Subject: Winged drone with vertical take-off for our first survey users

Hello,

We are a start-up of six people who inspect olive groves and irrigation lines for farm cooperatives. We need a small electric fixed-wing drone that takes off and lands vertically. The first ten should be with users this season, then 40 a year. We expect to change details after each season.

Pilots launch from farm tracks, with no runway or catapult. The drone carries 150 g of our sensors, cruises at 15 m/s or more and stays up for ten minutes. If the motors stop in forward flight, it should glide steadily. Our chargers serve 14.8 V packs, and we plan on an average of 300 W over a flight.

Our permit covers 2.5 kg at take-off, payload included. The drone travels assembled, propellers on, in a van bay 1.25 m wide and 1.0 m long. It works in dry, dusty air at up to 40 °C in the shade, in strong sun, and it will land hard on packed earth now and then.

Users must change the battery without tools. Our technician should be able to take out the electronics with hand tools and leave the wings on.

Two items are fixed. The flight camera is 19 mm wide, with a 14 mm lens barrel and M2 screws in its sides. The flight controller is 36 mm square, with M3 holes on a 30.5 mm square.

We can pay about 1,200 euros per aircraft for parts and labour, and we have no money for moulds. A filament-printing workshop will build it. Its machines print up to 250 mm in each direction, and two people do the bench work.

Please tell us what you would build, and where it falls short.

Regards,
Head of operations

## Design

**1. What the two kinds of flight ask**

The mass estimate is 1.85 kg. Cables and heavy prints could bring it near 1.98 kg, so I size for 2.13 kg with the payload, or 20.9 N. Three cases set the structure:
- hover, with any rotor at its full 9.5 N (an estimate from motor and propeller class);
- a 4 g pull-out from a dive, 84 N of lift;
- a 3 g landing on the belly.

**2. Four rotors, of which the front two tilt**

- A separate cruise propeller would avoid tilting, but adds a motor, propeller and speed controller of about 75 g. Two tilt servos weigh 20 g.
- A tail-sitter needs no tilting either, but would stand a 1.1 m wing upright in the wind on a farm track.

So four equal motors stand 480 mm apart across and 532 mm along. The front pair swings forward for cruise and the rear pair stops. With payload a front rotor hovers at about 5.7 N of its 9.5 N.

**3. A wing for 15 m/s**

Stall should stay well below 15 m/s. With 0.18 m² and a lift coefficient of 1.2, it comes at √(2 × 20.9 / (1.225 × 0.18 × 1.2)) = 12.6 m/s, or 13.1 m/s in thinner air at 40 °C. A span of 1,113 mm and a chord of 168 mm give that area. The full 1.25 m would allow a chord near 146 mm, but the section would shrink from 23 to 20 mm round the same spar, under a longer lever. The flat-bottomed Clark Y gives the servo trays and boom mounts a plane seat.

**4. Battery first, then balance**

Ten minutes at 300 W take 50 Wh. A four-cell 4.2 Ah pack holds 14.8 × 4.2 = 62 Wh. A short pack, 84 mm long, sits close behind the camera. I estimate the centre of mass at 36% of the chord and the neutral point near 42%, so the aircraft should glide stably. Two 3 mm steel plates round the camera, about 70 g, are the fine trim. They are dead weight, accepted to keep the body short.

**5. Printed shells on carbon tubes**

Moulded foam or laminated skins would be lighter or smoother, but need moulds that the budget excludes and that each season's changes would scrap. Printed shells give the shape; bought tubes carry the bending. One tube, 10 mm outside and 8 mm inside, serves as main spar, booms and tail tube, which keeps buying cheap.

- Main spar at the root, carrying the pull-out alone: 42 N × 234 mm = 9.8 N m; over 58 mm³ that is 169 MPa, modest for roll-wrapped carbon.
- Boom at its rear clamp: 9.5 N × 236 mm = 2.2 N m. The 3 mm locating hole leaves about 42 mm³, so 53 MPa.

A saddle inside each wing half sits on both spars and takes the boom directly, so the boom doesn't hang on the thin skin. If a rear rotor pulls alone, the spars without the skin would be overworked: 9.5 N × 299 / 57 = 50 N on the 6 mm rear spar, and 50 N × 196 mm over 17 mm³ is about 575 MPa. So the skin must carry the twist. Its stress and seams must be worked out, then tested, and the rear spar enlarged if they fall short.

**6. The tilt joint**

Each front motor sits on a cradle that turns from 10° aft to 90° forward. The aft travel lets the two rotors tilt opposite ways to yaw in hover. A slim servo inside the fixed cup drives one ear directly; a 3 × 6 mm ball bearing carries the other. A linkage would add play and drag.

The thrust line passes 4 mm from the pivot: 9.5 N × 4 mm = 0.04 N m. The rotor's weight adds about 0.02 N m. The servo is rated at 0.17 N m and stalls at 0.52 N m. A wedge clamps its case, taking up print scatter.

**7. Tail and control surfaces**

A single tube carries a fin, a rudder and an all-moving tailplane that pivots 476 mm behind the wing's quarter chord. At 20 m/s the air presses with 245 Pa:

| Surface | Needs | Servo rating at the hinge |
|---|---|---|
| Aileron | 1.1 N × 20 mm = 0.02 N m | 0.06 N m |
| Tailplane | 6.0 N × 8 mm = 0.05 N m | 0.14 N m, geared 2.4 to 1 |
| Rudder | below 0.01 N m | 0.06 N m |

The skins of fin, rudder and tailplane are one 0.4 mm bead, because weight there would need more trim in the nose. They dent under a firm grip: carry the aircraft by its body.

**8. A belly that opens**

The battery hangs in two straps behind a hatch with one thumb screw. The hatch is also the landing sole and bears on ledges along both sides, so landing loads bypass the screw. Controller and power board hang below a deck, with their sockets facing the hatch. The deck clears both spars and drops out after three screws.

**9. Power and leads**

The power board feeds four 30 A speed controllers, which lie under the wing in the airflow; each motor draws about 15 A at full thrust. Tilt servos and control surfaces have separate 8.4 V converters, so a jammed tilt leaves the surfaces working. Motor leads run inside the booms. Each tilting motor has an 80 mm loop, of which full tilt needs 68 mm.

**Making, at 40 a year**

- Body, wing, tail and motor housings: ASA filament prints, for sun and motor heat. Body and wing sections stand upright, so skins and webs rise with little support. The 305 mm body is split to suit the 250 mm machines.
- Battery tray, aileron horns, hinge lug and nose fittings: PETG prints.
- Tubes and rods: bought carbon, cut and drilled in jigs.
- Trim plates: laser-cut steel, zinc plated. Pushrods: bent spring wire. Power board: four-layer FR4.
- Motors, servos, propellers, camera and radios: stock hobby parts.
- Filters: polyurethane foam, cut with a knife.

**Assembly**

1. Fit camera, pitot probe, trim plates and inlet foam in the nose; glue the body sections.
2. Screw in the battery tray with its straps.
3. Build the tail on its tube and bolt it in, before the wing crowds the screw.
4. Push the spars through. Bond each wing half together on them, and lock it to the main spar with one screw.
5. Build the motor housings on the booms, then screw the booms under the saddles.
6. Lift in the deck and plug in the leads. Pack foam round them in the ports under the wing, and glue the hatch's foam over its slots.
7. Fit the battery, check balance, control directions and the front motors' ground block, close the hatch and fit the propellers last.

**Check against the brief**

- Vertical take-off with 150 g: to be tested; estimated thrust is 38 N against 20.9 N. There is no mount for your sensors yet, only an allowance for their weight, so carrying them is not met. Before release the body needs a mount near the centre of mass; its place and view must be worked out from your sensors, and may cost a longer body.
- 15 m/s: to be tested. The wing carries it, but the 5-inch pitch at 9,500 rpm gives only 20 m/s, so there is little speed in hand. Thrust at 15 m/s must be worked out against drag, and the pitch raised if it is too low.
- Ten minutes, 300 W average: to be tested. The 14.8 V pack has the energy. Hover takes about 410 W, so two minutes of it leave 270 W for cruise.
- Steady glide: to be tested; the neutral point is an estimate.
- 2.5 kg: met, 2.0 kg by the mass estimate and 2.13 kg at its upper end.
- Van bay: met, 1,113 mm wide and 891 mm long over turning propellers.
- Heat, sun and dust: to be tested. Bare cooling openings would let dust on to the boards, so foam fills both nose inlets and lies 3 mm thick over the hatch's slots. The lead ports under the wing open into the body too, so foam, not drawn, is packed round their leads. Users should brush the filters clean when they change the battery. Before release the cooling must be tested with the foam fitted, as it slows the air.
- Hard landings: to be tested. With no undercarriage, the aircraft leans a few degrees on to a wing tip. The front rotors must be upright near the ground: the pivot is 46.5 mm up and the blades are 115 mm long. A blade that strikes earth can throw splinters, so the flight controller must be set to block the front motors on the ground unless they are upright, and to stop them and turn them upright before touchdown from a glide. The height at which it does so is to be tested.
- Battery without tools: met, though the aircraft must be turned over.
- Electronics out with wings on: met for the boards and radios on the deck, once unplugged. Taking the camera out through the hatch is to be tested. So is freeing the taped airspeed sensor, satellite receiver and speed controllers; a plug that won't pass its opening needs a wider one.
- Camera: met, with a 14.3 mm bore, 19.1 mm between the cheeks and M2 side screws.
- Controller: the 30.5 mm pattern is met, but the drawn grommets need 4 mm holes. Please confirm your board's hole size; smaller holes need other grommets, thinner screws and smaller pilot holes in the deck.
- 250 mm printers: met; the tallest print is about 218 mm.
- 1,200 euros: not costed; parts, print hours and bench hours must be priced before release. Mould-free prints, one motor size, one main tube size and hobby servos serve it.
- Ten this season, then 40 a year: not shown; the same hours must be set against the workshop's machines and two people.

The model doesn't yet have the sensor mount.

design.py (build123d, millimetres) builds the pieces and their assembly, and ends with product, the parts list, where each made piece names the folder of its shop programs. Its other words: bodies: what moves as one, the first standing still; joins: how the copies of a body hold; joints: a tree, each at 0 in the pose drawn; loops: pins that close a linkage; cables: drawn only; order: each copy with the way it comes from, and how far; show: about six seconds of the product at work; yearly: how many are made in a year; spec: the ratings, loads, sizes and flows of such a product; drives: what moves each axis; tools: tool points with their payload; balances: it walks, flies, swims or balances. Part 1 of 4:

FILE: design.py
"""Fixed-wing VTOL drone: a printed pod, wing and tail on carbon tubes, with two tilting and two fixed rotors."""
import math
from functools import cache

from build123d import *


# x runs to the left wing tip and y aft; the origin lies on the floor under the middle of the four rotors.
LEFT, RIGHT = 1, -1
SIDES = (LEFT, RIGHT)
SKIN = 0.85  # of the wing, two beads
TAIL_SKIN, HUB_SKIN, AILERON_SKIN = 0.4, 0.6, 0.6  # one bead, for a light tail
TAIL_RIDGE = 2.4  # the section that the room in the fin and the tailplane closes on
GLUE = 0.15  # bond line
SLIDE = 0.3  # on the diameter of a printed bore that a tube slides into
FLOOR = 0.3  # a layer to spare at the end of a blind printed bore
TUBE_D, TUBE_BORE = 10, 8  # booms, tail tube and main spar
INSERT_D, INSERT_L = 4, 4  # M3 heat-set insert
M3_CLEAR, M25_CLEAR, M2_CLEAR = 3.4, 2.8, 2.4
PILOT_22, PILOT_29 = 1.8, 2.3  # for thread-forming screws 2.2 and 2.9

# Rotors and booms
ROTOR_X, ROTOR_Y = 240, 266
MOTOR_Z, BOOM_Z = 61, 41
MOTOR_D, MOTOR_H, MOTOR_BASE, MOTOR_FOOT = 27.9, 25, 25.6, 3.5
STATOR_D, STATOR_H = 22, 12
MOTOR_SHAFT, MOTOR_STUD, MOTOR_SEAT = 6, 14, 12
MOTOR_PITCH = (16, 19)  # 2212 motor base, four M3
MOTOR_HOLES = [(way * p / 2 * math.sqrt(0.5), way * k * p / 2 * math.sqrt(0.5)) for p, k in zip(MOTOR_PITCH, (1, -1)) for way in (1, -1)]
HUB_D, HUB_H, DOME_D, DOME_H, BLADE_Z, BLADE_DROOP = 17, 12, 13, 7, 9, 4
BLADE = [(6, 8, 4.5, 8), (13, 10, 4, 16), (21, 18, 2.8, 25), (32, 26, 2.4, 24), (48, 24, 2, 20), (72, 18, 1.6, 15), (95, 12, 1.1, 11), (109, 7, 0.8, 10), (115, 3, 0.5, 10)]  # radius, chord, thickness, pitch angle
BLADE_POSE = {"front left": 0, "front right": 33, "rear left": 0, "rear right": 62}

# Motor housings: the origin is the middle of the motor's seat, and y points along the boom toward the wing
RIM_R, RIM_H, RIM_DECK, RIM_WALL, RIM_HEEL = 20, 8.5, 3, 1.6, 14
CUP = [(-8.8, 14.5, -13, 9), (-20, 12.2, -11, 8), (-33, 8.6, -7.4, 6), (-35, 7, -5.8, 4.5)]  # z, half width, front, corner radius
CUP_TOP, CUP_FLOOR, CUP_BACK, CUP_WALL, CUP_BOTTOM = CUP[0][0], CUP[-1][0], 8, 1.4, 2
POST_HALF, POST_FRONT, POST_BACK = 12, 4.5, 20
SLEEVE_D, SLEEVE_END, SLEEVE_Z = 17, 49, BOOM_Z - MOTOR_Z
SOCKET_Y, CROSS_Y, CROSS_SEAT, SIGHT_Y, CROSS_BOSS = 22, 29, 7.5, 41, 12.5
LEAD_Y, WRAP_L, LEAD_SLOT, PHASE_D, PHASES_D = 56, 13, (12, 5.4), 1.6, 3.6  # where the motor's three leads enter the boom
NOTCH_W, NOTCH_DEPTH = 7, 5  # for the leads, in a rear rim
EYE_AT, EYE_D = (-17.5, 18.5), 7.6  # holds the leads on a tilting rim
TILT_Y, TILT_Z, TILT_AFT, TILT_FORWARD = -4, -14.5, 10, 90
EAR_R, EAR_OUT = 5, 15
TILT_SERVO_X, BEARING_X = -8.7, 12.2
BEARING_BORE, BEARING_D, BEARING_W, BEARING_FLANGE, BEARING_LIP = 3, 6, 2.5, 7.2, 0.6  # MF63
EAR_IN, SHIM_T = BEARING_X + BEARING_LIP, 0.3
STEM_D, KEY_W, KEY_Y = 8, 19, (10, 17.5)
WEDGE_X, WEDGE_Y, WEDGE_T, WEDGE_SLOPE = 3, -6.5, 3, 1 / 6  # clamps the tilt servo: its tip, its front edge, its thick end
WEDGE_HEAD_Y, WEDGE_SCREW, WEDGE_DRAW = 7, (11, -25), 1.8  # front of its head, y and z of its screw, room to draw it in
WEDGE_RELIEF, WEDGE_HOLE, WEDGE_DROP = 1.2, 2.6, 0.6  # its room at the cradle's ear, round its screw (ISO 273 coarse) and under its head
LEAD_GROOVE = (1.5, 3.4)  # lets a servo's lead slide in with its case

# Slim servo: z is its output, z = 0 the top of its case, whose long end lies toward -x
SLIM_L, SLIM_W, SLIM_H, SLIM_END = 23.5, 8, 16.8, 4.5
MINI_L, MINI_W, MINI_H = 20, 7, 16.6  # the tail's lighter servo has the same output
SERVO_PLAY = 0.2  # round a case in its printed bay
SLIM_SPLINE, SLIM_HORN_Z, SLIM_HORN_TOP, SLIM_HUB, SLIM_PIN_R = 4, 1, 4.5, 6.6, 10
HORN_T, DRIVE_PIN = 1.5, 1.2
# Micro servo: z is its output, z = 0 the underside of its ears
MICRO_L, MICRO_W, MICRO_EARS, MICRO_EAR_T, MICRO_PITCH = 22.8, 12.2, 32.3, 2.5, 27.8
MICRO_UP, MICRO_DOWN, MICRO_END, MICRO_COLLAR, MICRO_SPLINE, MICRO_HORN_TOP = 6.8, 15.9, 6.1, 4, 4.8, 15
MICRO_HOLES = [MICRO_END - MICRO_L / 2 + way * MICRO_PITCH / 2 for way in (1, -1)]

# Wing: x from the middle of the aircraft, y from the leading edge, z from the flat underside
WING_Y, WING_Z, DROOP = -78, 51, 1
CHORD, THICK, EDGE_T = 168, 23, 1
CLARK_X = (0, 0.4, 1.25, 2.5, 5, 7.5, 10, 15, 20, 30, 40, 50, 60, 70, 80, 90, 95, 100)  # Clark Y, per cent of the chord
CLARK_UP = (3.5, 4.55, 5.45, 6.5, 7.9, 8.85, 9.6, 10.69, 11.36, 11.7, 11.4, 10.52, 9.15, 7.35, 5.22, 2.8, 1.45, 0)
CLARK_LOW = (3.5, 2.6, 1.95, 1.45, 0.9, 0.57, 0.35, 0.09, 0)
ROOT_X, ROOT_SEAM, BOOM_SEAM, AILERON_SEAM, AILERON_END, TIP_X = 44, 185, 264, 378, 488, 526
RIB_T, TIP_ROOM = 0.9, 14.4  # ribs, and the depth to which a tip is hollow
TIP = [(TIP_X, 0, 0, 0, CHORD, THICK), (535, 1.5, 15, 6, CHORD, 20.5), (544, 6, 33, 24, CHORD, 15.5), (550, 14, 50, 53, CHORD, 11), (554, 23, 63, 84, CHORD, 7.5), (556, 32, 70, 114, CHORD - 2, 4)]  # x, z, roll, leading edge, trailing edge, thickness
FAIRING = [(ROOT_X, 0, CHORD, 0, THICK), (39, -0.5, CHORD + 0.5, -0.5, 23.7), (33, -2, CHORD + 1.5, -2.5, 25.8), (25, -3, CHORD + 3, -4, 27.3), (12, -3, CHORD + 4, -4, 27.3)]  # x, leading edge, trailing edge, underside, thickness
MAIN_SPAR = (45, 8, TUBE_D, 372)  # y, z in the middle, diameter, half length
REAR_SPAR = (102, 6, 6, 260)
OUTER_SPAR_Y, OUTER_SPAR_Z, OUTER_SPAR_D, OUTER_SPAR_X = 30, 11, 5, (268, 531)
CABLE_BAY = (56, 94)
HINGE_Y, HINGE_Z, HINGE_D, HINGE_X = 127, MICRO_W / 2, 2, (360, 543)
SEAM_PINS, SEAM_PIN_L = [(BOOM_SEAM, HINGE_Y), (AILERON_SEAM, 116.5)], 16  # x, y: with a spar, each sets the twist across its seam
AILERON_GAP, AILERON_UP, AILERON_THROW = 0.5, 13, 20
SERVO_X, SERVO_Y, CRANK_R, WIRE_D, WIRE_HOLE, WIRE_BEND = 402, 86, 11, 1.2, 1.3, 2.5
HORN_X = SERVO_X + MICRO_HORN_TOP  # outer face of both horns
BAY_X, BAY_Y, TRAY_T = (384, 422), (62, 101), 1.2
TRAY_SCREWS = [(400, 58), (400, 105)]
SADDLE_X, SADDLE_RIB = 225, 2
CLAMP_Y, CLAMP_W, CLAMP_PITCH, CLAMP_BORE, CAP_T, STUD_D = (24, 108), 9, 21, TUBE_D + 0.1, 4, 3
CLAMP_X = ROTOR_X * math.cos(math.radians(DROOP)) + (WING_Z - BOOM_Z) * math.sin(math.radians(DROOP))
CLAMP_Z = ROTOR_X * math.sin(math.radians(DROOP)) - (WING_Z - BOOM_Z) * math.cos(math.radians(DROOP))
LOCK_X = 257  # screw that locks a wing half to the main spar
ESC_X, ESC_Y, ESC_SIZE = 215, (44, 112), (16, 32, 10)
PORT_Y, PORT_SIZE = sum(ESC_Y) / 2, (28, 5)  # where the leads leave boom and wing

# Pod
POD = [(-193, 24.5, 20.5, 65.5), (-183, 29, 15, 70.5), (-168, 32.3, 10, 73.5), (-146, 34.3, 5.5, 75), (-120, 35.3, 2.5, 76.3), (-92, 36, 0.5, 77.3), (-60, 36.3, 0, 78),
       (-30, 36, 0, 77.8), (0, 35, 1, 76.5), (25, 33, 4, 73.5), (50, 29, 11, 68.5), (70, 24, 20, 65), (90, 17.5, 30, 62.5), (112, 11.5, 39, 61)]  # y, half width, keel, roof
POD_FULL, POD_WALL = 2.2, 1.2
NOSE_Y, NOSE_SEAM, POD_SEAM, POD_END = POD[0][0], -168, -104, POD[-1][0]  # a second seam keeps the pod within the printer's height
NOSE_T, LIP_L, LIP_NOTCH = 4, 4, 5
HATCH_LINE = [(NOSE_SEAM, 23), (-163, 23), (-140, 17), (-100, 13), (-20, 12.5), (20, 16.5), (47.5, 24)]  # y, z of the seat that the belly hatch shuts against
HATCH_Y, HATCH_HALF, HATCH_T, HATCH_GAP, LEDGE_T = (HATCH_LINE[0][0], HATCH_LINE[-1][0]), 24.5, 2, 0.3, 2.4
HATCH_KEYS, LATCH_Y, LATCH_Z, LATCH_SEAT = (-120, -60, 0), 42.5, 13, 8
FILTER_T, FILTER_SIZE = 3, (26, 28)  # foam over the hatch's slots
LENS_Z, HOOD_D, HOOD_L, LENS_D = 43, 24, 5, 14
CAMERA_W, CAMERA_L, FLANGE_T = 19, 14, 2.5  # 19 mm camera with M12 lens and M2 side screws
CAMERA_Y = NOSE_Y + NOSE_T + FLANGE_T
FACE_SCREWS = [(0, 60.5, 4.2), (-11, 30.5, 5.4)]  # x, z, counterbore
VENT_X, VENT_Z, VENT_SIZE, VENT_RAMP = 18, 44, (8.5, 7), 3
PITOT_X, PITOT_Z, PITOT_D, PITOT_OUT, PITOT_IN, PITOT_SEAT = 9.5, 29, 2.5, 22, 10, 5
STATIC_HOLES, STATIC_AT, STATIC_WAY, BARB_D, BARB_L = 10, 28, (0.8, 0, 0.6), 1.6, 5  # along the probe from its tip
SWITCH_X, SWITCH_Y, SWITCH_Z, SWITCH_D, SWITCH_L = -13, -45, 78, 9, 8
PATCH_X, PATCH_Y, PATCH_Z, PATCH_SIZE = 8, -40, 77.5, (15, 17, 3)
PUCK_Y, PUCK_Z, PUCK_W, PUCK_H = 50, 65.5, 35, 13
ROOF_SCREWS = [(-116, 72), (-4, 72)]  # y, top of the battery tray and of the deck's post
TAIL_Z, TAIL_TUBE_Y, TAIL_BOLT_Y, TAIL_BOLT_SEATS = 51, (87, 398), 104, (11, -9)
FUNNEL = [(72, 22, 22, 63), (86, 4.5, 41, 56)]  # the room inside closes on the tail tube's socket

# Inside the pod
WEIGHT_Y, WEIGHT_T, WEIGHT_Z = NOSE_Y + 14.2, 3, 42.5  # front of the steel trim plates round the camera
FRONT_WEIGHT = (53.5, 50.5, 24.5)  # width, height, corner radius
WEIGHT_SCREWS, WEIGHT_COUNT = [(-14.5, 56), (14.5, 56), (0, 23.5)], 2  # x, z
WEIGHT_END, HOSE_WAY = WEIGHT_Y + WEIGHT_COUNT * WEIGHT_T, (26.5, 34.5)
BUMPERS, BUMPER_D, BUMPER_H = [(0, 59.5), (-14, 28)], 10, 5  # x, z of the battery's front stops
BATTERY_SIZE, BATTERY_TOP, BATTERY_PLAY = (44, 46, 84), 65, 0.3  # width, height, length of a short pack
BATTERY_FRONT = WEIGHT_END + BUMPER_H + BATTERY_PLAY
BATTERY_END, BATTERY_LOW = BATTERY_FRONT + BATTERY_SIZE[2], BATTERY_TOP - BATTERY_SIZE[1]
STRAP_Y, STRAP_W, STRAP_T = (-138, -94), 14, 1
CARRIER_HALF, CARRIER_Y, CARRIER_RIB, CARRIER_SEAT = 16, (-155, -66.5), 8, (26, 10)  # battery tray
DECK_Z, DECK_T, DECK_HALF, DECK_Y, DECK_RIB = 47, 2, 21, (BATTERY_END + BATTERY_PLAY, 38), 14
DECK_TOP, DECK_SCREWS, DECK_SEAT = DECK_Z + DECK_T, [(side * CARRIER_RIB, -70.5) for side in SIDES], 59
DAMPER_D, DAMPER_NECK, DAMPER_H, DAMPER_LIP = 6.5, 4, 4, 1.4
FC_Y, FC_Z, FC_W, FC_PITCH, PCB_T = -43, DECK_Z - DAMPER_H, 36, 30.5, 1.6  # flight controller, M3 on 30.5 square
FC_HOLES = [(i * FC_PITCH / 2, FC_Y + j * FC_PITCH / 2) for i in SIDES for j in SIDES]
LEAD_SOCKET, SOCKET_ROW, SOCKET_PITCH = (7.9, 4.4, 6), 13.6, 4.5
SOCKETS = {  # x, y from the controller's middle, turn
    **{(name, side): (side * SOCKET_ROW, (k - 2) * SOCKET_PITCH, 0) for side in SIDES for k, name in enumerate(("aileron", "front motor", "tilt", "rear motor", "tail"))},
    **{name: ((k - 1.5) * SOCKET_PITCH, -SOCKET_ROW, 90) for k, name in enumerate(("switch", "camera", "airspeed", "video"))},
    **{name: ((k - 1.5) * SOCKET_PITCH, SOCKET_ROW, 90) for k, name in enumerate(("link", "satellite", "radio"))},
}
BOARD_Y, BOARD_SIZE, BOARD_CORNER, BOARD_HOLE, SPACER_L = 8, (42, 60), 3, 3.2, 3
BOARD_Z = DECK_Z - SPACER_L
BOARD_HOLES = [(i * 17, j * 26) for i in SIDES for j in SIDES]
XT60_AT, XT60_SIZE, XT60_PITCH, XT60_HOLE, XT60_GRIP = (0, -24), (15.5, 8, 12), 7.2, 4.5, 12
XT30_AT, XT30_SIZE, XT30_PITCH, XT30_HOLE = [(i * 17, v) for i in SIDES for v in (-16, -4)], (10.2, 5.2, 8), 5, 1.8
LINK_AT, LINK_SIZE, LINK_PITCH, LINK_HOLE = (6.3, 26), (12.4, 5.8, 7), 2.5, 0.95  # JST XH, four ways
RAIL_AT, RAIL_SIZE, RAIL_PITCH, RAIL_HOLE = (-7, 24.8), (11.8, 8.5, 10.9), 3.96, 1.7  # JST VH, three ways
PLUG_OUT = 5
SENSOR_AT, SENSOR_SIZE = (32.5, -125, 40), (18, 14, 8)
VIDEO_Y, VIDEO_Z, VIDEO_SIZE, VIDEO_PITCH, VIDEO_FINS = -52, 54, (25, 25, 6), 20, 8
VIDEO_HOLES = [(i * VIDEO_PITCH / 2, j * VIDEO_PITCH / 2) for i in SIDES for j in SIDES]
RADIO_Y, RADIO_SIZE = 10, (13, 19, 4)

# Tail
BARREL = [(365, 8.5, 43, 59.5), (373, 11, 40.5, 60.8), (400, 12.3, 39, 61.5), (440, 12.5, 38.5, 61.5), (475, 12, 39, 61.5), (491, 10.8, 40, 60.5), (498, 7.5, 43, 57)]
BARREL_FULL, BARREL_TOP, BARREL_ROOM = 2.8, 60, (375, 490)
KEEL = [(370, 42, 7.5, 7), (380, 20, 10.5, 5.5), (390, 0, 11.2, 3.5), (409, 0, 11.7, 3.5), (436, 10, 11.8, 6), (478, 28, 8.5, 2), (490, 42, 5, 2)]  # y, underside, half width above and below
KEEL_ROOM = [(375, 32.6, 9, 6.5), (380, 21.6, 10.5, 5.8), (390, 3.4, 11.2, 4.1), (400, 1.2, 11.5, 3.7), (409, 3.2, 11.7, 4.1), (436, 10.9, 11.8, 6.1), (478, 28.9, 8.5, 2.3)]  # above its floor
KEEL_TOP, HUB_RIB, HUB_SOCKET = 47, 0.8, 1.2
FIN = [(BARREL_TOP, 366, 482, 10), (184, 399, 482, 7.5), (189, 402, 481.5, 6), (192, 409, 479.5, 2.5)]  # z, leading edge, trailing edge, thickness
FIN_RODS, FIN_ROD_D, FIN_ROD_Z = (410, 430), 4, (46, 102)
PIN_D, PIN_HOLE, HUB_PIN_L, HUB_PINS = 1.5, 1.45, 20, [(385, TAIL_Z), (FIN_RODS[1], 54)]  # y, z of the cross pins through the tail tube and the fin's rear rod
RUDDER_Y, RUDDER_Z, RUDDER_R, RUDDER_THROW, RUDDER_GAP = 463, (62.5, 172), 2.6, 25, 0.4
RUDDER_ROD_Z, RUDDER_SERVO_Z = (70, 187), 57.4
LUG_Z, LUG_FRONT, LUG_TANG = (86, 102), 456, 7
STAB_Y, STAB_Z, STAB_THROW = 440, 46, 12
STAB = [(16, 416, 510, 8.5), (158, 439, 510, 6), (163, 442, 509, 4.6), (166, 449, 506, 2)]  # x, leading edge, trailing edge, thickness
STAB_ROD_D, STAB_ROD_HALF, STAB_RIB = 4, 55, 5
STAB_PIN_X, STAB_PIN_L = 19, 8  # cross pin through each half and the rod
TIE_ROD_Y, TIE_ROD_HALF, TIE_HOLE = 422, 24, 2.1  # a second rod, through slots in the hub, turns both halves as one
BUSH_X, BUSH_D, BUSH_L, BUSH_FLANGE, BUSH_T = 12.3, 5.5, 4, 9.5, 0.75  # flanged plain bush 4 x 5.5 x 4
STAB_SERVO_X, STAB_SERVO_Y, STAB_CRANK = 11, 488, 14
ARM_T, CRANK_SCREW, CRANK_PIN_D, CRANK_SLEEVE, CRANK_SLIDE = 2, 1.6, 3, 2.5, 3.5  # the servo's aluminium arm and its pin
COLLAR_D, COLLAR_X = 7, 13.2

ADD, CUT, KEEP = Mode.ADD, Mode.SUBTRACT, Mode.INTERSECT
LOW = (Align.CENTER, Align.CENTER, Align.MIN)
X, Y, Z = Vector(1, 0, 0), Vector(0, 1, 0), Vector(0, 0, 1)
WING = {side: Pos(0, WING_Y, WING_Z) * Rot(0, side * DROOP, 0) for side in SIDES}
FRONT = {side: Pos(side * ROTOR_X, -ROTOR_Y, MOTOR_Z) for side in SIDES}
REAR = {side: Pos(side * ROTOR_X, ROTOR_Y, MOTOR_Z) * Rot(0, 0, 180) for side in SIDES}
BOARD = Pos(0, BOARD_Y, BOARD_Z) * Rot(0, 180, 0)
CONTROLLER = Pos(0, FC_Y, FC_Z) * Rot(0, 180, 0)  # both boards face the hatch


# ---------------------------------------------------------------- features

def block(xs, ys, zs, mode=ADD):
    """A box between limits."""
    with Locations((sum(xs) / 2, sum(ys) / 2, sum(zs) / 2)):
        Box(*(abs(b - a) for a, b in (xs, ys, zs)), mode=mode)


def span(middle, size):
    return middle - size / 2, middle + size / 2


def rod(start, way, d, length, mode=ADD, end_d=None):
    """A round boss or hole from a point along a direction; with end_d, a cone."""
    with Locations(Plane(origin=start, z_dir=way)):
        Cylinder(d / 2, length, align=LOW, mode=mode) if end_d is None else Cone(d / 2, end_d / 2, length, align=LOW, mode=mode)


def bore(start, way, d, length, lead=0.4):
    """A hole with a lead-in chamfer at its mouth."""
    rod(start, way, d, length, CUT)
    rod(Vector(start) - Vector(way) * 0.2, way, d + 2 * lead + 0.4, lead + 0.4, CUT, d - 0.4)


def lying_bore(start, way, d, length, up, crown=0.1):
    """A bore that is printed lying: its crown, toward `up`, is a blunt gable."""
    bore(start, way, d, length, 0.5)
    r, side = d / 2, d / 2 * math.sqrt(0.5)
    flat = 2 * side - r - crown
    extrude(outline(Plane(origin=start, x_dir=up, z_dir=way), [(side, -side), (r + crown, -flat), (r + crown, flat), (side, side)]), length, dir=way, mode=CUT)


def nut_pocket(start, way, flats, depth):
    with BuildSketch(Plane(origin=start, z_dir=way, x_dir=Y)) as hexagon:
        RegularPolygon(flats / 2, 6, major_radius=False)
    extrude(hexagon.sketch, depth, mode=CUT)


def outline(plane, points):
    return Face(Wire.make_polygon([plane.from_local_coords(p) for p in points]))


def inset(points, wall):
    """The points of an anticlockwise curve, moved inward."""
    curve = Edge.make_spline(points)
    return [p + Z.cross(curve.tangent_at(p)) * wall for p in points]


def wing_section(plane, front=0, back=CHORD, thick=THICK, wall=0, parted=False):
    """Clark Y on its flat underside; with a wall, the room inside it. Parted, its upper and lower curve meet at the nose."""
    chord, k = back - front, (thick - EDGE_T / 3) / max(CLARK_UP)
    upper = [Vector(front + chord * s / 100, k * h + EDGE_T * s / 100) for s, h in zip(CLARK_X, CLARK_UP)]
    points = upper[::-1] + [Vector(front + chord * s / 100, k * h) for s, h in zip(CLARK_X[1:], CLARK_LOW[1:])]
    if wall:
        points = [p for p in inset(points, wall) if p.X < front + chord / 2 or p.Y > wall + 0.6]
        points[-1] = Vector(points[-1].X, wall)
    heel = plane.from_local_coords(Vector(points[0].X, wall))
    points = [plane.from_local_coords(p) for p in points]
    curve = Edge.make_spline(points)
    nose = curve.param_at_point(min(points, key=lambda p: p.Y))
    skins = [curve.trim(0, nose), curve.trim(nose, 1)] if parted else [curve]
    return Face(Wire([*skins, Edge.make_line(points[-1], heel), Edge.make_line(heel, points[0])]))


def tail_section(plane, front, back, thick, wall=0):
    """A symmetric NACA section; with a wall, the room inside it."""
    shares = [c / 100 for c in (0.5, 2, 5, 10, 18, 30, 42, 55, 68, 78, 86, 94, 100)]
    upper = [Vector(front + (back - front) * s, 5 * thick * (0.2969 * s ** 0.5 - 0.126 * s - 0.3516 * s ** 2 + 0.2843 * s ** 3 - 0.1036 * s ** 4) + s * EDGE_T / 2) for s in shares]
    if wall:
        inner = [(p.X, p.Y - wall * math.hypot(1, (b.Y - a.Y) / (b.X - a.X))) for a, p, b in zip(upper, upper[1:], upper[2:])]
        one, other = ([plane.from_local_coords((u, side * v)) for u, v in inner] for side in SIDES)
        return Face(Wire([Edge.make_spline(one), Edge.make_line(one[-1], other[-1]), Edge.make_spline(other[::-1]), Edge.make_line(other[0], one[0])]))
    points = [plane.from_local_coords(p) for p in upper[::-1] + [Vector(front, 0)] + [Vector(p.X, -p.Y) for p in upper]]
    return Face(Wire([Edge.make_spline(points), Edge.make_line(points[-1], points[0])]))


def row_at(rows, y):
    """The row at y, on curves through the rows that never overshoot them."""
    rates = [[(v - u) / (b[0] - a[0]) for u, v in zip(a, b)] for a, b in zip(rows, rows[1:])]
    slopes = [rates[0], *([2 * p * q / (p + q) if p * q > 0 else 0 for p, q in zip(a, b)] for a, b in zip(rates, rates[1:])), rates[-1]]
    k = min(max(sum(r[0] <= y for r in rows) - 1, 0), len(rows) - 2)
    h = rows[k + 1][0] - rows[k][0]
    t = (y - rows[k][0]) / h
    return [(1 + 2 * t) * (1 - t) ** 2 * a + t * (1 - t) ** 2 * h * p + t * t * (3 - 2 * t) * b + t * t * (t - 1) * h * q
            for a, b, p, q in zip(rows[k], rows[k + 1], slopes[k], slopes[k + 1])]


def oval(y, wall=0, rows=POD, full=POD_FULL, at=None):
    """The pod's section at y, a wall inside its skin; it may be set down at another y."""
    here, on = row_at(rows, y), row_at(rows, y + 0.1)
    half, low, high = (v + way * wall * math.hypot(1, (w - v) / 0.1) for v, w, way in zip(here[1:], on[1:], (-1, 1, -1)))
    points = []
    for k in range(20):
        c, s = math.sin(k * math.pi / 10), -math.cos(k * math.pi / 10)
        r = (abs(c) ** full + abs(s) ** full) ** (-1 / full)
        points.append(Vector(half * r * c, y if at is None else at, (low + high) / 2 + (high - low) / 2 * r * s))
    return Face(Wire([Edge.make_spline(points, periodic=True, parameters=list(range(21)))]))


def ovals(start, end, wall=0, step=14, **shape):
    count = max(round((end - start) / step), 4)
    return [oval(start + (end - start) * k / count, wall, **shape) for k in range(count + 1)]


def across(x, z=0, roll=0):
    """A plane across the wing: the section's own x runs aft."""
    return Plane(origin=(x, 0, z), x_dir=Y, z_dir=(math.cos(math.radians(roll)), 0, math.sin(math.radians(roll))))


def level(z):
    """A plane across the fin: the section's own x runs aft."""
    return Plane(origin=(0, 0, z), x_dir=Y, z_dir=Z)


def handed(part, side):
    if side == LEFT:
        return part
    with BuildPart() as other:
        mirror(part, Plane.YZ)
    return other.part


# ---------------------------------------------------------------- wing

def wing_run(start, end, wall=0, mode=ADD):
    """A length of the wing, or of the room inside it."""
    loft([wing_section(across(x), wall=wall, parted=True) for x in (start, end)], ruled=True, mode=mode)


def along_spar(spar, more, mode, end=AILERON_SEAM + 10):
    """A cylinder round a spar that runs level through the drooping wing."""
    y, z, d, _ = spar
    rod((0, y, z), (math.cos(math.radians(DROOP)), 0, math.sin(math.radians(DROOP))), d + more, end, mode)


def along_wing(y, z, d, mode, xs=(0, TIP_X + 1)):
    rod((xs[0], y, z), X, d, xs[1] - xs[0], mode)


def web(y, end=TIP_X + 1):
    block((0, end), span(y, SKIN), (-1, THICK), CUT)


def rib_window(xs):
    """The way for the leads through a rib."""
    with BuildSketch(across(xs[0])) as window:
        with Locations((sum(CABLE_BAY) / 2, 9.5)):
            SlotOverall(CABLE_BAY[1] - CABLE_BAY[0], 13)
    extrude(window.sketch, xs[1] - xs[0], mode=CUT)


SADDLE_FEET = [(CLAMP_Y[0] - CLAMP_W / 2, MAIN_SPAR[0] + 4.5), (REAR_SPAR[0] - 4.5, CLAMP_Y[1] + CLAMP_W / 2)]


def pin_seat(seam, way):
    """Half of a seam pin's hole."""
    x, y = seam
    bore((x, y, HINGE_Z), way * X, HINGE_D + GLUE, SEAM_PIN_L / 2 + FLOOR, 0.2)


def inner_panel(start, end, ties=()):
    """A length of the wing on both spars, with a rib at its start; ties are further webs, which run on to the saddle's rib."""
    with BuildPart() as room:
        wing_run(start + RIB_T, end + 1, SKIN)
        for spar in (MAIN_SPAR, REAR_SPAR):  # webs and sleeves end at the saddle's seat
            web(spar[0], SADDLE_X - GLUE)
            along_spar(spar, SLIDE + 2 * SKIN, CUT, SADDLE_X - 0.4)
        for y in ties:
            web(y, BOOM_SEAM - SADDLE_RIB - GLUE)
    with BuildPart() as panel:
        wing_run(start, end)
        add(room.part, mode=CUT)
        for spar in (MAIN_SPAR, REAR_SPAR):
            along_spar(spar, SLIDE, CUT)
        rib_window((start - 1, start + RIB_T + 1))
    return panel.part


@cache
def root_panel():
    return inner_panel(ROOT_X, ROOT_SEAM)


@cache
def boom_panel():
    with BuildPart() as panel:
        add(inner_panel(ROOT_SEAM, BOOM_SEAM, [CABLE_BAY[0] - 2]))  # a web carries the skin between the saddle's feet
        for front, back in SADDLE_FEET:
            block((SADDLE_X - GLUE, BOOM_SEAM + 1), (front - GLUE, back + GLUE), (-1, 3), CUT)
        with BuildSketch(Plane.XY.offset(-1)):  # port for the controllers' leads, gabled to print
            with Locations((ESC_X - 4, PORT_Y)):
                Polygon((-10, -13), (1, -13), (13, -3), (13, 3), (1, 13), (-10, 13), align=None)
        extrude(amount=3, mode=CUT)
    return panel.part


@cache
def middle_panel():
    with BuildPart() as room:
        wing_run(BOOM_SEAM - 1, AILERON_SEAM - RIB_T, SKIN)
        for y in (OUTER_SPAR_Y, MAIN_SPAR[0], HINGE_Y):
            web(y)
        along_spar(MAIN_SPAR, SLIDE + 2 * SKIN, CUT)
        along_wing(OUTER_SPAR_Y, OUTER_SPAR_Z, OUTER_SPAR_D + SLIDE + 2 * SKIN, CUT)
        along_wing(HINGE_Y, HINGE_Z, HINGE_D + SLIDE + 2 * SKIN, CUT)
        along_wing(SEAM_PINS[1][1], HINGE_Z, HINGE_D + 3, CUT, span(AILERON_SEAM, SEAM_PIN_L + 3))
    with BuildPart() as panel:
        wing_run(BOOM_SEAM, AILERON_SEAM)
        add(room.part, mode=CUT)
        along_spar(MAIN_SPAR, SLIDE, CUT)
        for y, z, d, end in ((OUTER_SPAR_Y, OUTER_SPAR_Z, OUTER_SPAR_D + SLIDE, OUTER_SPAR_X[0]), (HINGE_Y, HINGE_Z, HINGE_D + SLIDE, HINGE_X[0])):
            bore((AILERON_SEAM, y, z), -X, d, AILERON_SEAM - end)
            rod((end, y, z), -X, d, d / 2, CUT, 0.5)  # a pointed end needs no bridge
        rib_window((AILERON_SEAM - RIB_T - 1, AILERON_SEAM + 1))
        pin_seat(SEAM_PINS[0], 1)
        pin_seat(SEAM_PINS[1], -1)
    return panel.part


@cache
def outer_panel():
    cove = HINGE_Z + AILERON_GAP
    with BuildPart() as room:
        wing_run(AILERON_SEAM - 1, TIP_X - RIB_T, SKIN)
        web(OUTER_SPAR_Y)
        along_wing(OUTER_SPAR_Y, OUTER_SPAR_Z, OUTER_SPAR_D + SLIDE + 2 * SKIN, CUT)
        block((0, AILERON_END + RIB_T), (HINGE_Y - cove - SKIN, CHORD), (-1, THICK), CUT)  # false spar along the aileron, and the rib at its end
        for y in (HINGE_Y - cove - SKIN / 2, HINGE_Y):
            web(y)
        along_wing(HINGE_Y, HINGE_Z, HINGE_D + SLIDE + 2 * SKIN, CUT)
        x, y = SEAM_PINS[1][0] + SEAM_PIN_L / 2 + 1.5, SEAM_PINS[1][1] - 2.5  # the seam pin's boss, ramped to print
        extrude(outline(Plane.XY.offset(HINGE_Z), [(0, y), (x, y), (x + 7, y + 6), (0, y + 6)]), 2.5, both=True, mode=CUT)
        for x, y in TRAY_SCREWS:  # screw pads, ramped to print
            extrude(outline(Plane.XZ.offset(-y), [(x - 3.5, -1), (x - 3.5, 7), (x + 3.5, 7), (x + 13, -1)]), 3, both=True, mode=CUT)
    with BuildPart() as panel:
        wing_run(AILERON_SEAM, TIP_X)
        add(room.part, mode=CUT)
        along_wing(HINGE_Y, HINGE_Z, 2 * cove, CUT, (0, AILERON_END))
        block((0, AILERON_END), (HINGE_Y - 4.2, CHORD + 1), (-1, THICK), CUT)
        bore((AILERON_SEAM, OUTER_SPAR_Y, OUTER_SPAR_Z), X, OUTER_SPAR_D + SLIDE, TIP_X, 0.3)
        bore((TIP_X, HINGE_Y, HINGE_Z), -X, HINGE_D + SLIDE, TIP_X - AILERON_END + 1)
        block((AILERON_SEAM - 1, BAY_X[1]), BAY_Y, (-1, 2), CUT)
        pin_seat(SEAM_PINS[1], 1)
        rib_window((TIP_X - RIB_T - 1, TIP_X + 1))
        for x, y in TRAY_SCREWS:
            rod((x, y, 0), Z, PILOT_22, 6, CUT)
    return panel.part


@cache
def wing_tip():
    with BuildPart() as room:
        loft([wing_section(across(x, z, roll), front + 2.3 + roll / 14, back - 12, thick - 2.5).moved(Pos(across(x, z, roll).y_dir * 1.2)) for x, z, roll, front, back, thick in TIP])
        block((TIP_X + RIB_T, TIP_X + TIP_ROOM), (-1, CHORD), (-1, 2 * THICK), KEEP)
        for y, z, d, length in ((OUTER_SPAR_Y, OUTER_SPAR_Z, OUTER_SPAR_D, 6.5), (HINGE_Y, HINGE_Z, HINGE_D, 20)):
            rod((TIP_X, y, z), X, d + 3.5, length, CUT)
            web(y, TIP_X + length)
    with BuildPart() as tip:
        loft([wing_section(across(x, z, roll), front, back, thick) for x, z, roll, front, back, thick in TIP])
        add(room.part, mode=CUT)
        rib_window((TIP_X - 1, TIP_X + RIB_T + 0.5))
        bore((TIP_X, OUTER_SPAR_Y, OUTER_SPAR_Z), X, OUTER_SPAR_D + SLIDE, OUTER_SPAR_X[1] - TIP_X + FLOOR)
        bore((TIP_X, HINGE_Y, HINGE_Z), X, HINGE_D + SLIDE, 30)  # the hinge rod is drawn out under the tip
    return tip.part


AILERON_X = (AILERON_SEAM + AILERON_GAP, AILERON_END - AILERON_GAP)
HORN_TAB = (HINGE_Y + 7, HINGE_Y + 19)


@cache
def aileron():
    (start, end), nose = AILERON_X, 2 * HINGE_Z - 0.3
    with BuildPart() as room:
        wing_run(start - 1, end - RIB_T, AILERON_SKIN)
        block((0, TIP_X), (-1, HINGE_Y), (-1, THICK + 1), CUT)
        along_wing(HINGE_Y, HINGE_Z, nose - 2 * AILERON_SKIN, ADD, (start - 1, end - RIB_T))
        front, back = span(HINGE_Y, AILERON_SKIN)  # a web, flared into the upper skin
        extrude(outline(across(0), [(front, -1), (back, -1), (back, nose - 1.2), (back + 2, nose + 1), (front, nose + 1)]), end, dir=X, mode=CUT)
        along_wing(HINGE_Y, HINGE_Z, HINGE_D + SLIDE + 2 * SKIN, CUT)
        extrude(outline(Plane.XZ.offset(-HINGE_Y), [(HORN_X - 3, -1), (HORN_X - 3, 4.2), (HORN_X + 1.5, 4.2), (HORN_X + 8, -1)]), HORN_TAB[1] + 3 - HINGE_Y, dir=Y, mode=CUT)  # pad for the horn, ramped to print
    with BuildPart() as flap:
        wing_run(start, end)
        block((0, TIP_X), (-1, HINGE_Y), (-1, THICK + 1), CUT)
        along_wing(HINGE_Y, HINGE_Z, nose, ADD, AILERON_X)
        add(room.part, mode=CUT)
        bore((end, HINGE_Y, HINGE_Z), -X, HINGE_D + SLIDE, end)
        block(span(HORN_X - HORN_T / 2, HORN_T + 0.5), (HORN_TAB[0] - GLUE, HORN_TAB[1] + GLUE), (-1, 3 + GLUE), CUT)
    return flap.part


def make_aileron_horn():
    with BuildPart() as horn:
        with BuildSketch():
            Polygon((HINGE_Y - 1, HINGE_Z - CRANK_R + 1.5), (HINGE_Y + 1, HINGE_Z - CRANK_R - 2), (HORN_TAB[1] + 3, -1.5), (HORN_TAB[1] + 3, -GLUE), (HORN_TAB[1], -GLUE),
                    (HORN_TAB[1], 3), (HORN_TAB[0], 3), (HORN_TAB[0], -GLUE), (HINGE_Y + 3, -GLUE), align=None)
            with Locations((HINGE_Y, HINGE_Z - CRANK_R)):
                Circle(2.5)
                Circle(WIRE_HOLE / 2, mode=CUT)
        extrude(amount=HORN_T)
    return horn.part


@cache
def servo_tray():
    with BuildPart() as tray:
        with BuildSketch(Plane.XY.offset(-TRAY_T)):
            with Locations(((AILERON_SEAM + BAY_X[1] + 2) / 2, sum(BAY_Y) / 2)):
                RectangleRounded(BAY_X[1] + 2 - AILERON_SEAM, BAY_Y[1] - BAY_Y[0] + 17, 4)
            with Locations(*TRAY_SCREWS):
                Circle(M2_CLEAR / 2, mode=CUT)
            with Locations((HORN_X - HORN_T / 2, SERVO_Y)):
                SlotOverall(17, 3.5, rotation=90, mode=CUT)
        extrude(amount=TRAY_T)
        with BuildSketch():  # posts for the servo's ears, which also pilot the tray in its bay
            for ys in ((BAY_Y[0] + 0.2, SERVO_Y + MICRO_END - MICRO_L - 0.2), (SERVO_Y + MICRO_END + 0.2, BAY_Y[1] - 0.2)):
                with Locations((SERVO_X - 4, sum(ys) / 2)):
                    Rectangle(8, ys[1] - ys[0])
        extrude(amount=MICRO_W - 1)
        for y in MICRO_HOLES:
            rod((SERVO_X, SERVO_Y + y, HINGE_Z), -X, PILOT_22, 8, CUT)
    return tray.part


PUSHROD_L, PUSHROD_LEG = HINGE_Y - SERVO_Y, 7.5


def make_pushrod():
    with BuildPart() as wire:
        with BuildLine() as path:
            FilletPolyline((0, -PUSHROD_LEG), (0, 0), (PUSHROD_L, 0), (PUSHROD_L, -PUSHROD_LEG), radius=WIRE_BEND)
        with BuildSketch(Plane(origin=(0, -PUSHROD_LEG, 0), z_dir=Y)):
            Circle(WIRE_D / 2)
        sweep(path=path.line)
    return wire.part


@cache
def saddle():
    """Lies inside the boom panel on both spars; its two feet come out underneath and carry the boom."""
    with BuildPart() as part:
        for (front, back), (y, z, d, _) in zip(SADDLE_FEET, (MAIN_SPAR, REAR_SPAR)):
            block((SADDLE_X, BOOM_SEAM), (front, back), (0, 4.5))
            block((SADDLE_X, BOOM_SEAM), span(y, 7), (0, z + 3))
            along_spar((y, z, d, 0), 4.5, ADD)
        wing_run(SADDLE_X, BOOM_SEAM, SKIN + GLUE, KEEP)
        wing_run(BOOM_SEAM - SADDLE_RIB, BOOM_SEAM, SKIN + GLUE)
        for front, back in SADDLE_FEET:
            block((SADDLE_X, BOOM_SEAM), (front, back), (0, 3))
        for y in CLAMP_Y:
            extrude(outline(Plane.XZ.offset(-y), [(SADDLE_X, 1), (SADDLE_X, CLAMP_Z), (2 * CLAMP_X - SADDLE_X, CLAMP_Z), (BOOM_SEAM, -1), (BOOM_SEAM, 1)]), CLAMP_W / 2, both=True)
            lying_bore((CLAMP_X, y - CLAMP_W, CLAMP_Z), Y, CLAMP_BORE, 2 * CLAMP_W, -X, 1.6)
            for x in span(CLAMP_X, CLAMP_PITCH):
                rod((x, y, CLAMP_Z), Z, INSERT_D, INSERT_L + 2.5, CUT)
        for spar in (MAIN_SPAR, REAR_SPAR):  # the rear one ends against the rib
            along_spar(spar, SLIDE, CUT, spar[3] + FLOOR)
        rib_window((BOOM_SEAM - SADDLE_RIB - 1, BOOM_SEAM + 1))
        along_wing(SEAM_PINS[0][1], HINGE_Z, HINGE_D + 3.5, ADD, (BOOM_SEAM - SEAM_PIN_L / 2 - 1.5, BOOM_SEAM))
        pin_seat(SEAM_PINS[0], -1)
        rod((LOCK_X, MAIN_SPAR[0], 0), Z, INSERT_D, 10, CUT)
    return part.part


def make_boom_cap():
    """Bonded to the boom with epoxy; its ears are screwed flat on to the saddle, so that no spring in the plastic holds the boom."""
    with BuildPart() as cap:
        with BuildSketch(Plane.XZ):
            Rectangle(2 * (CLAMP_X - SADDLE_X), 2 * CAP_T)
            Circle(TUBE_D / 2 + 2.2)
            Circle(CLAMP_BORE / 2, mode=CUT)
            Rectangle(4 * TUBE_D, TUBE_D, align=(Align.CENTER, Align.MIN), mode=CUT)
        extrude(amount=CLAMP_W / 2, both=True)
        rod((0, 0, -TUBE_D / 2 - 0.5), Z, STUD_D - GLUE, 1.5)  # clocks the boom while the bond cures
        for x in span(0, CLAMP_PITCH):
            rod((x, 0, -TUBE_D), Z, M3_CLEAR, TUBE_D, CUT)
    return cap.part


def make_left_root_panel(): return handed(root_panel(), LEFT)
def make_right_root_panel(): return handed(root_panel(), RIGHT)
def make_left_boom_panel(): return handed(boom_panel(), LEFT)
def make_right_boom_panel(): return handed(boom_panel(), RIGHT)
def make_left_middle_panel(): return handed(middle_panel(), LEFT)
def make_right_middle_panel(): return handed(middle_panel(), RIGHT)
def make_left_outer_panel(): return handed(outer_panel(), LEFT)
def make_right_outer_panel(): return handed(outer_panel(), RIGHT)
def make_left_wing_tip(): return handed(wing_tip(), LEFT)
def make_right_wing_tip(): return handed(wing_tip(), RIGHT)
def make_left_aileron(): return handed(aileron(), LEFT)
def make_right_aileron(): return handed(aileron(), RIGHT)
def make_left_servo_tray(): return handed(servo_tray(), LEFT)
def make_right_servo_tray(): return handed(servo_tray(), RIGHT)
def make_left_saddle(): return handed(saddle(), LEFT)
def make_right_saddle(): return handed(saddle(), RIGHT)


# ---------------------------------------------------------------- pod

def lip(y, above):
    """A spigot that pilots the next section, on a ramp of 1 in 2."""
    with BuildPart() as ring:
        loft([oval(y - 3, POD_WALL / 2), oval(y, POD_WALL / 2)])
        extrude(oval(y, POD_WALL + GLUE), LIP_L, dir=Y)
        loft([oval(y - 3, POD_WALL - 0.2, at=y - 3.1), oval(y, 2 * POD_WALL + GLUE), oval(y, 2 * POD_WALL + GLUE, at=y + LIP_L + 1)], ruled=True, mode=CUT)
        block((-40, 40), (y - 4, y + LIP_L + 1), (-1, above), CUT)
    add(ring.part)


def under_seat(xs, mode, lift=0, gap=0):
    """What lies under the hatch's seat."""
    line = [(min(max(y, HATCH_Y[0] + gap), HATCH_Y[1] - gap), z + lift) for y, z in HATCH_LINE]
    extrude(outline(across(min(xs)), [(line[0][0], -1), *line, (line[-1][0], -1)]), abs(xs[1] - xs[0]), dir=X, mode=mode)


def ledges():
    """Leaves a flat seat along each side of the hatch's opening."""
    for side in SIDES:
        under_seat((side * HATCH_HALF, side * 40), CUT, LEDGE_T)


def make_nose_cap():
    with BuildPart() as cap:
        loft(ovals(NOSE_Y, NOSE_SEAM, step=5))
        fillet(cap.faces().sort_by(Axis.Y)[0].edges(), 1.5)
        loft(ovals(NOSE_Y + NOSE_T, NOSE_SEAM + 1, POD_WALL, step=5), mode=CUT)
        lip(NOSE_SEAM, HATCH_LINE[0][1] + LEDGE_T + 1)
        for side in SIDES:  # the lip is notched for the battery's upper corners
            block((side * (BATTERY_SIZE[0] / 2 - LIP_NOTCH), side * 40), (NOSE_SEAM, NOSE_SEAM + LIP_L + 1), (BATTERY_TOP - LIP_NOTCH, 80), CUT)
        for x, z in WEIGHT_SCREWS:
            rod((x, NOSE_Y + 3, z), Y, 2 * INSERT_D, WEIGHT_Y - NOSE_Y - 3)
            rod((x, WEIGHT_Y, z), -Y, INSERT_D, INSERT_L + 2.5, CUT)
        bore((0, NOSE_Y + NOSE_T, LENS_Z), -Y, HOOD_D + SLIDE, NOSE_T)
        low, high = span(VENT_Z, VENT_SIZE[1])
        for side in SIDES:  # cooling air for the pod comes in over a ramp
            inlet = [(NOSE_Y - 1, low), (NOSE_Y, low), (NOSE_Y + NOSE_T - 0.5, low + VENT_RAMP), (NOSE_Y + NOSE_T + 0.5, low + VENT_RAMP), (NOSE_Y + NOSE_T + 0.5, high), (NOSE_Y - 1, high)]
            extrude(outline(across(side * VENT_X), inlet), VENT_SIZE[0] / 2, both=True, mode=CUT)
        for x, z, head in FACE_SCREWS:
            rod((x, NOSE_Y, z), Y, M2_CLEAR, NOSE_T + 0.5, CUT)
            rod((x, NOSE_Y - 1, z), Y, head, 3, CUT)
        bore((PITOT_X, NOSE_Y, PITOT_Z), Y, PITOT_SEAT + 0.2, NOSE_T + 0.5)
    return cap.part


def make_pod_front():
    y, z = ROOF_SCREWS[0]
    with BuildPart() as room:
        loft(ovals(NOSE_SEAM - 1, POD_SEAM + 1, POD_WALL))
        ledges()
        front, back = span(y, CARRIER_SEAT[1])  # flats for the battery tray and the airspeed sensor, ramped to print
        extrude(outline(Plane.YZ, [(front - 6, z + 5), (front, z), (back, z), (back, z + 5)]), 20, both=True, mode=CUT)
        x, (front, back) = SENSOR_AT[0], span(SENSOR_AT[1], SENSOR_SIZE[0] + 2)
        extrude(outline(Plane.XY.offset(SENSOR_AT[2]), [(x + 3, front - 4), (x, front), (x, back), (x + 3, back)]), SENSOR_SIZE[1] / 2, both=True, mode=CUT)
    with BuildPart() as pod:
        loft(ovals(NOSE_SEAM, POD_SEAM))
        add(room.part, mode=CUT)
        lip(POD_SEAM, HATCH_LINE[2][1] + LEDGE_T)
        under_seat((-40, 40), CUT)
        rod((0, y, z - 1), Z, M3_CLEAR, 10, CUT)
        rod((0, y, z + 2.5), Z, 8.5, 10, CUT)
    return pod.part


@cache
def wing_stub(wall):
    """The left root fairing; with a wall, the room inside it."""
    with BuildPart() as stub:
        loft([wing_section(across(x, z), front, back, thick, wall) for x, front, back, z, thick in FAIRING])
        if wall:
            block((ROOT_X - 1.8, ROOT_X + 1), (-10, CHORD), (-10, 2 * THICK), CUT)
            for y, _, d, _ in (MAIN_SPAR, REAR_SPAR):  # bosses for the spars, ramped to print
                extrude(outline(Plane.XY, [(ROOT_X, y - d / 2 - 9), (ROOT_X, y + d / 2 + 3), (ROOT_X - 7, y + d / 2 + 3), (ROOT_X - 7, y - d / 2 - 2)]), 2 * THICK, both=True, mode=CUT)
    return stub.part

def make_pod_centre():
    y, z = ROOF_SCREWS[1]
    puck_front = PUCK_Y - PUCK_W / 2
    with BuildPart() as room:
        loft(ovals(POD_SEAM - 1, FUNNEL[0][0], POD_WALL, step=7))
        loft([oval(FUNNEL[0][0], POD_WALL), oval(FUNNEL[1][0], rows=FUNNEL)], ruled=True)
        for side in SIDES:
            add(WING[side] * handed(wing_stub(POD_WALL), side))
        extrude(outline(Plane.YZ, [(puck_front - 14, 78), (puck_front - 1.5, PUCK_Z - POD_WALL), (POD_END, PUCK_Z - POD_WALL), (POD_END, 78)]), PUCK_W / 2 + 2, both=True, mode=CUT)
        ledges()
        rod((0, y, z), Z, 8, 5, CUT, 18)  # pad for the deck's post
        rod((SWITCH_X, SWITCH_Y, SWITCH_Z - 6), Z, SWITCH_D + 3, 6, CUT, SWITCH_D + 15)
    with BuildPart() as pod:
        loft(ovals(POD_SEAM, POD_END))
        fillet(pod.faces().sort_by(Axis.Y)[-1].edges(), 2)
        for side in SIDES:
            add(WING[side] * handed(wing_stub(0), side))
        rod((SWITCH_X, SWITCH_Y, SWITCH_Z - 7), Z, SWITCH_D + 7, 7, ADD, SWITCH_D + 3.5)
        block(span(PATCH_X, PATCH_SIZE[0]), span(PATCH_Y, PATCH_SIZE[1]), (PATCH_Z - 5, PATCH_Z))
        add(room.part, mode=CUT)
        block(span(PATCH_X, PATCH_SIZE[0] + 0.4), span(PATCH_Y, PATCH_SIZE[1] + 0.4), (PATCH_Z, PATCH_Z + 5), CUT)
        with BuildSketch(Plane.XY.offset(PUCK_Z)):
            with Locations((0, PUCK_Y)):
                RectangleRounded(PUCK_W + 1, PUCK_W + 1, 10.5)
        extrude(amount=PUCK_H, mode=CUT)
        under_seat((-40, 40), CUT)
        extrude(outline(Plane.YZ, [(LATCH_Y - 4, LATCH_Z), (HATCH_Y[1] + 1, LATCH_Z), (HATCH_Y[1] + 1, LATCH_Z - 1.6), (HATCH_Y[1] + 14, LATCH_Z + 4), (HATCH_Y[1], LATCH_Z + 7), (LATCH_Y - 4, LATCH_Z + 7)]), 4.5, both=True)
        rod((0, LATCH_Y, LATCH_Z), Z, INSERT_D, 7, CUT)
        for spar_y, spar_z, d, _ in (MAIN_SPAR, REAR_SPAR):
            for side in SIDES:
                lying_bore((side * (ROOT_X + 0.3), WING_Y + spar_y, WING_Z + spar_z), -side * X, d + SLIDE, ROOT_X, Y)
        with BuildSketch(Plane.YZ):  # way for the wings' leads
            with Locations((WING_Y + sum(CABLE_BAY) / 2, WING_Z + 8.7)):
                SlotOverall(CABLE_BAY[1] - CABLE_BAY[0], 13)
        extrude(amount=ROOT_X + 1, both=True, mode=CUT)
        bore((0, POD_END, TAIL_Z), -Y, TUBE_D + 0.2, POD_END - TAIL_TUBE_Y[0] + FLOOR, 0.6)
        rod((0, POD_END, TAIL_Z), -Y, TUBE_BORE, POD_END - TAIL_TUBE_Y[0] + 4, CUT)
        rod((-20, TAIL_BOLT_Y, TAIL_Z), X, M25_CLEAR, 40, CUT)
        rod((TAIL_BOLT_SEATS[0], TAIL_BOLT_Y, TAIL_Z), X, 6.5, 10, CUT)
        nut_pocket((TAIL_BOLT_SEATS[1], TAIL_BOLT_Y, TAIL_Z), -X, 5.2, 10)
        rod((0, y, z - 1), Z, M2_CLEAR, 10, CUT)
        rod((0, y, z + 2.5), Z, 4.2, 10, CUT)
        rod((SWITCH_X, SWITCH_Y, SWITCH_Z - 8), Z, SWITCH_D + 0.2, 10, CUT)
        rod((PATCH_X, PATCH_Y, PATCH_Z - 8), Z, 4, 10, CUT)
        rod((0, PUCK_Y - 8, PUCK_Z - 4), Z, 9, 6, CUT)
    return pod.part


def make_hatch():
    """The sole that the aircraft stands on: it bears on the pod's ledges along both its edges."""
    front, back = HATCH_Y
    keel = row_at(POD, front)[2]
    with BuildPart() as room:
        loft(ovals(front - 1, back + 1, HATCH_T))
        extrude(outline(Plane.YZ, [(LATCH_Y - 9, 0), (LATCH_Y - 9, LATCH_SEAT), (LATCH_Y - 4, LATCH_Z), (back + 2, LATCH_Z), (back + 2, 0)]), 7.5, both=True, mode=CUT)
    with BuildPart() as hatch:
        loft(ovals(front, back))
        block(span(0, 9), (LATCH_Y - 4, back), (LATCH_SEAT, LATCH_Z - 1))
        add(room.part, mode=CUT)
        under_seat((-40, 40), KEEP, gap=HATCH_GAP)
        extrude(outline(Plane.YZ, [(front + 10, keel - 1), (front + 1, keel + 1), (front + HATCH_GAP, keel + 1.7), (front - 3, keel + 2.7), (front - 3, keel + 4.1), (front + 2, keel + 3.7)]), 5, both=True)  # tongue
        for y in HATCH_KEYS:  # pilot it between the ledges
            z = row_at(HATCH_LINE, y)[1]
            for side in SIDES:
                extrude(outline(across(side * (HATCH_HALF - 1)), [(y - 5, z - 2.4), (y - 5, z + 2.4), (y + 2, z + 2.4), (y + 8, z - 2.4)]), 0.8, both=True)
        rod((0, LATCH_Y, 0), Z, M3_CLEAR, LATCH_Z + 1, CUT)
        rod((0, LATCH_Y, 0), Z, 13, LATCH_SEAT, CUT)
        with BuildSketch():  # the cooling air leaves here
            with Locations((0, 15)):
                with GridLocations(8, 0, 3, 1):
                    SlotOverall(22, 4, rotation=90)
        extrude(amount=15, mode=CUT)
    return hatch.part


def make_hatch_filter():
    """Foam that follows the hatch's inside and covers its slots."""
    front, back = HATCH_Y
    with BuildPart() as foam:
        loft(ovals(front - 1, back + 1, HATCH_T + 0.05))
        block(span(0, FILTER_SIZE[0]), span(15, FILTER_SIZE[1]), (-1, 14), KEEP)
        loft(ovals(front - 1, back + 1, HATCH_T + FILTER_T), mode=CUT)
    return foam.part


def make_inlet_filter():
    """Foam that fills a nose inlet from the front, down to the end of its ramp."""
    depth, high = NOSE_T - 0.5, VENT_SIZE[1]
    with BuildPart() as foam:
        extrude(outline(across(0), [(0, 0), (depth, VENT_RAMP), (depth, high), (0, high)]), VENT_SIZE[0] / 2, both=True)
    return foam.part


def make_battery_tray():
    y, z = ROOF_SCREWS[0]
    top = BATTERY_TOP + DECK_T
    with BuildPart() as tray:
        with BuildSketch(Plane.XY.offset(BATTERY_TOP)):
            with Locations((0, sum(CARRIER_Y) / 2)):
                RectangleRounded(2 * CARRIER_HALF, CARRIER_Y[1] - CARRIER_Y[0], 3)
            with Locations(*[(0, middle) for middle in STRAP_Y]):
                RectangleRounded(2 * CARRIER_RIB - 4, 2 * STRAP_W, 3, mode=CUT)
        extrude(amount=DECK_T)
        for side in SIDES:
            block(span(side * CARRIER_RIB, 2.4), (CARRIER_Y[0] + 3, DECK_SCREWS[0][1]), (top, z - 1.4))
        for middle in STRAP_Y:  # the straps are captive in slots under the ribs
            block(span(0, 2 * CARRIER_HALF), span(middle, STRAP_W + 1), (top, top + STRAP_T + 0.6), CUT)
        block(span(0, CARRIER_SEAT[0]), span(y, CARRIER_SEAT[1] - 1), (top, z))
        rod((0, y, z), -Z, INSERT_D, INSERT_L + 2, CUT)
        for u, v in DECK_SCREWS:
            rod((u, v, BATTERY_TOP), Z, 7, 8)
            rod((u, v, BATTERY_TOP), Z, PILOT_29, 8, CUT)
    return tray.part


def make_deck():
    """Hangs from the battery tray and from one roof screw, clear of the spars that carry the motors."""
    y, z = ROOF_SCREWS[1]
    rib_top = WING_Z + MAIN_SPAR[1] - TUBE_D / 2 - 1
    posts = ((FC_HOLES, 6.5, PILOT_29, rib_top + 0.4), ([(u, BOARD_Y + v) for u, v in BOARD_HOLES], 6.5, PILOT_29, rib_top + 3), ([(u, VIDEO_Y + v) for u, v in VIDEO_HOLES], 5, PILOT_22, VIDEO_Z))
    with BuildPart() as deck:
        with BuildSketch(Plane.XY.offset(DECK_Z)):
            with Locations((0, sum(DECK_Y) / 2)):
                RectangleRounded(2 * DECK_HALF, DECK_Y[1] - DECK_Y[0], 3)
            with Locations((0, VIDEO_Y), (0, FC_Y + 17)):
                RectangleRounded(22, 14, 3, mode=CUT)  # the cooling air and the radio's lead pass here
        extrude(amount=DECK_T)
        for side in SIDES:
            block(span(side * DECK_RIB, 2.4), (DECK_Y[0], DECK_Y[1] - 5), (DECK_Z, rib_top))
            block(span(side * DECK_RIB, 2.4), (VIDEO_Y - 2, VIDEO_Y + VIDEO_PITCH / 2), (DECK_Z, VIDEO_Z + PCB_T))  # pilots the video transmitter
        block(span(0, 2 * CARRIER_HALF), (DECK_Y[0], DECK_Y[0] + DECK_T), (DECK_Z, BATTERY_TOP))  # the battery's rear stop
        for u, v in DECK_SCREWS:
            block(span(u, DECK_T), (DECK_Y[0], v), (DECK_Z, BATTERY_TOP))  # ties the stop to a post
            rod((u, v, DECK_Z), Z, 8.6, BATTERY_TOP - DECK_Z)
            rod((u, v, DECK_Z), Z, 6, DECK_SEAT - DECK_Z, CUT)
            rod((u, v, DECK_Z), Z, BOARD_HOLE, BATTERY_TOP - DECK_Z, CUT)
        rod((0, y, DECK_Z), Z, 7.5, z - DECK_Z, ADD, 7)
        rod((0, y, z), -Z, 3, 7, CUT)
        for holes, d, pilot, top in posts:
            for u, v in holes:
                rod((u, v, DECK_Z), Z, d, top - DECK_Z)
                rod((u, v, DECK_Z), Z, pilot, top - DECK_Z, CUT)
    return deck.part


def make_front_trim_plate():
    """Lies across the nose, with x as the aircraft's and y upward: open for the camera, the cooling air and the pitot's hoses."""
    with BuildPart() as plate:
        with BuildSketch():
            with Locations((0, WEIGHT_Z)):
                RectangleRounded(*FRONT_WEIGHT)
            with Locations((0, LENS_Z)):
                Rectangle(CAMERA_W + 1, CAMERA_W + 1, mode=CUT)
                Rectangle(CAMERA_W + 10, 10, mode=CUT)
            with Locations((0, LENS_Z + 2.5)):
                Rectangle(2 * VENT_X + 8, 5, mode=CUT)
            with Locations((PITOT_X - 3, HOSE_WAY[0])):
                Rectangle(FRONT_WEIGHT[0], HOSE_WAY[1] - HOSE_WAY[0], align=Align.MIN, mode=CUT)
            with Locations(*WEIGHT_SCREWS):
                Circle(M3_CLEAR / 2, mode=CUT)
        extrude(amount=WEIGHT_T)
    return plate.part


def make_camera_holder():
    back = NOSE_Y + NOSE_T
    with BuildPart() as holder:
        with BuildSketch(Plane.XZ.offset(-back)):
            with Locations((0, LENS_Z)):
                Circle(HOOD_D / 2 + 1.8)
            for x, z, _ in FACE_SCREWS:
                SlotCenterPoint((x * 0.75, LENS_Z + (z - LENS_Z) * 0.75), (x, z), 5.5)
        extrude(amount=-FLANGE_T)
        rod((0, back, LENS_Z), -Y, HOOD_D, NOSE_T + 1)
        rod((0, NOSE_Y - 1, LENS_Z), -Y, HOOD_D, HOOD_L - 1, ADD, LENS_D + 3)
        for side in SIDES:  # cheeks
            block((side * (CAMERA_W / 2 + 0.05), side * (CAMERA_W / 2 + 2.5)), (back, CAMERA_Y + 10), span(LENS_Z, 9))
        for x, z, _ in FACE_SCREWS:
            rod((x, back, z), Y, 5.5, 5)
            rod((x, back, z), Y, PILOT_22, 5, CUT)
        bore((0, CAMERA_Y, LENS_Z), -Y, LENS_D + SLIDE, 20)
        rod((-HOOD_D, CAMERA_Y + 6, LENS_Z), X, M2_CLEAR, 2 * HOOD_D, CUT)
    return holder.part
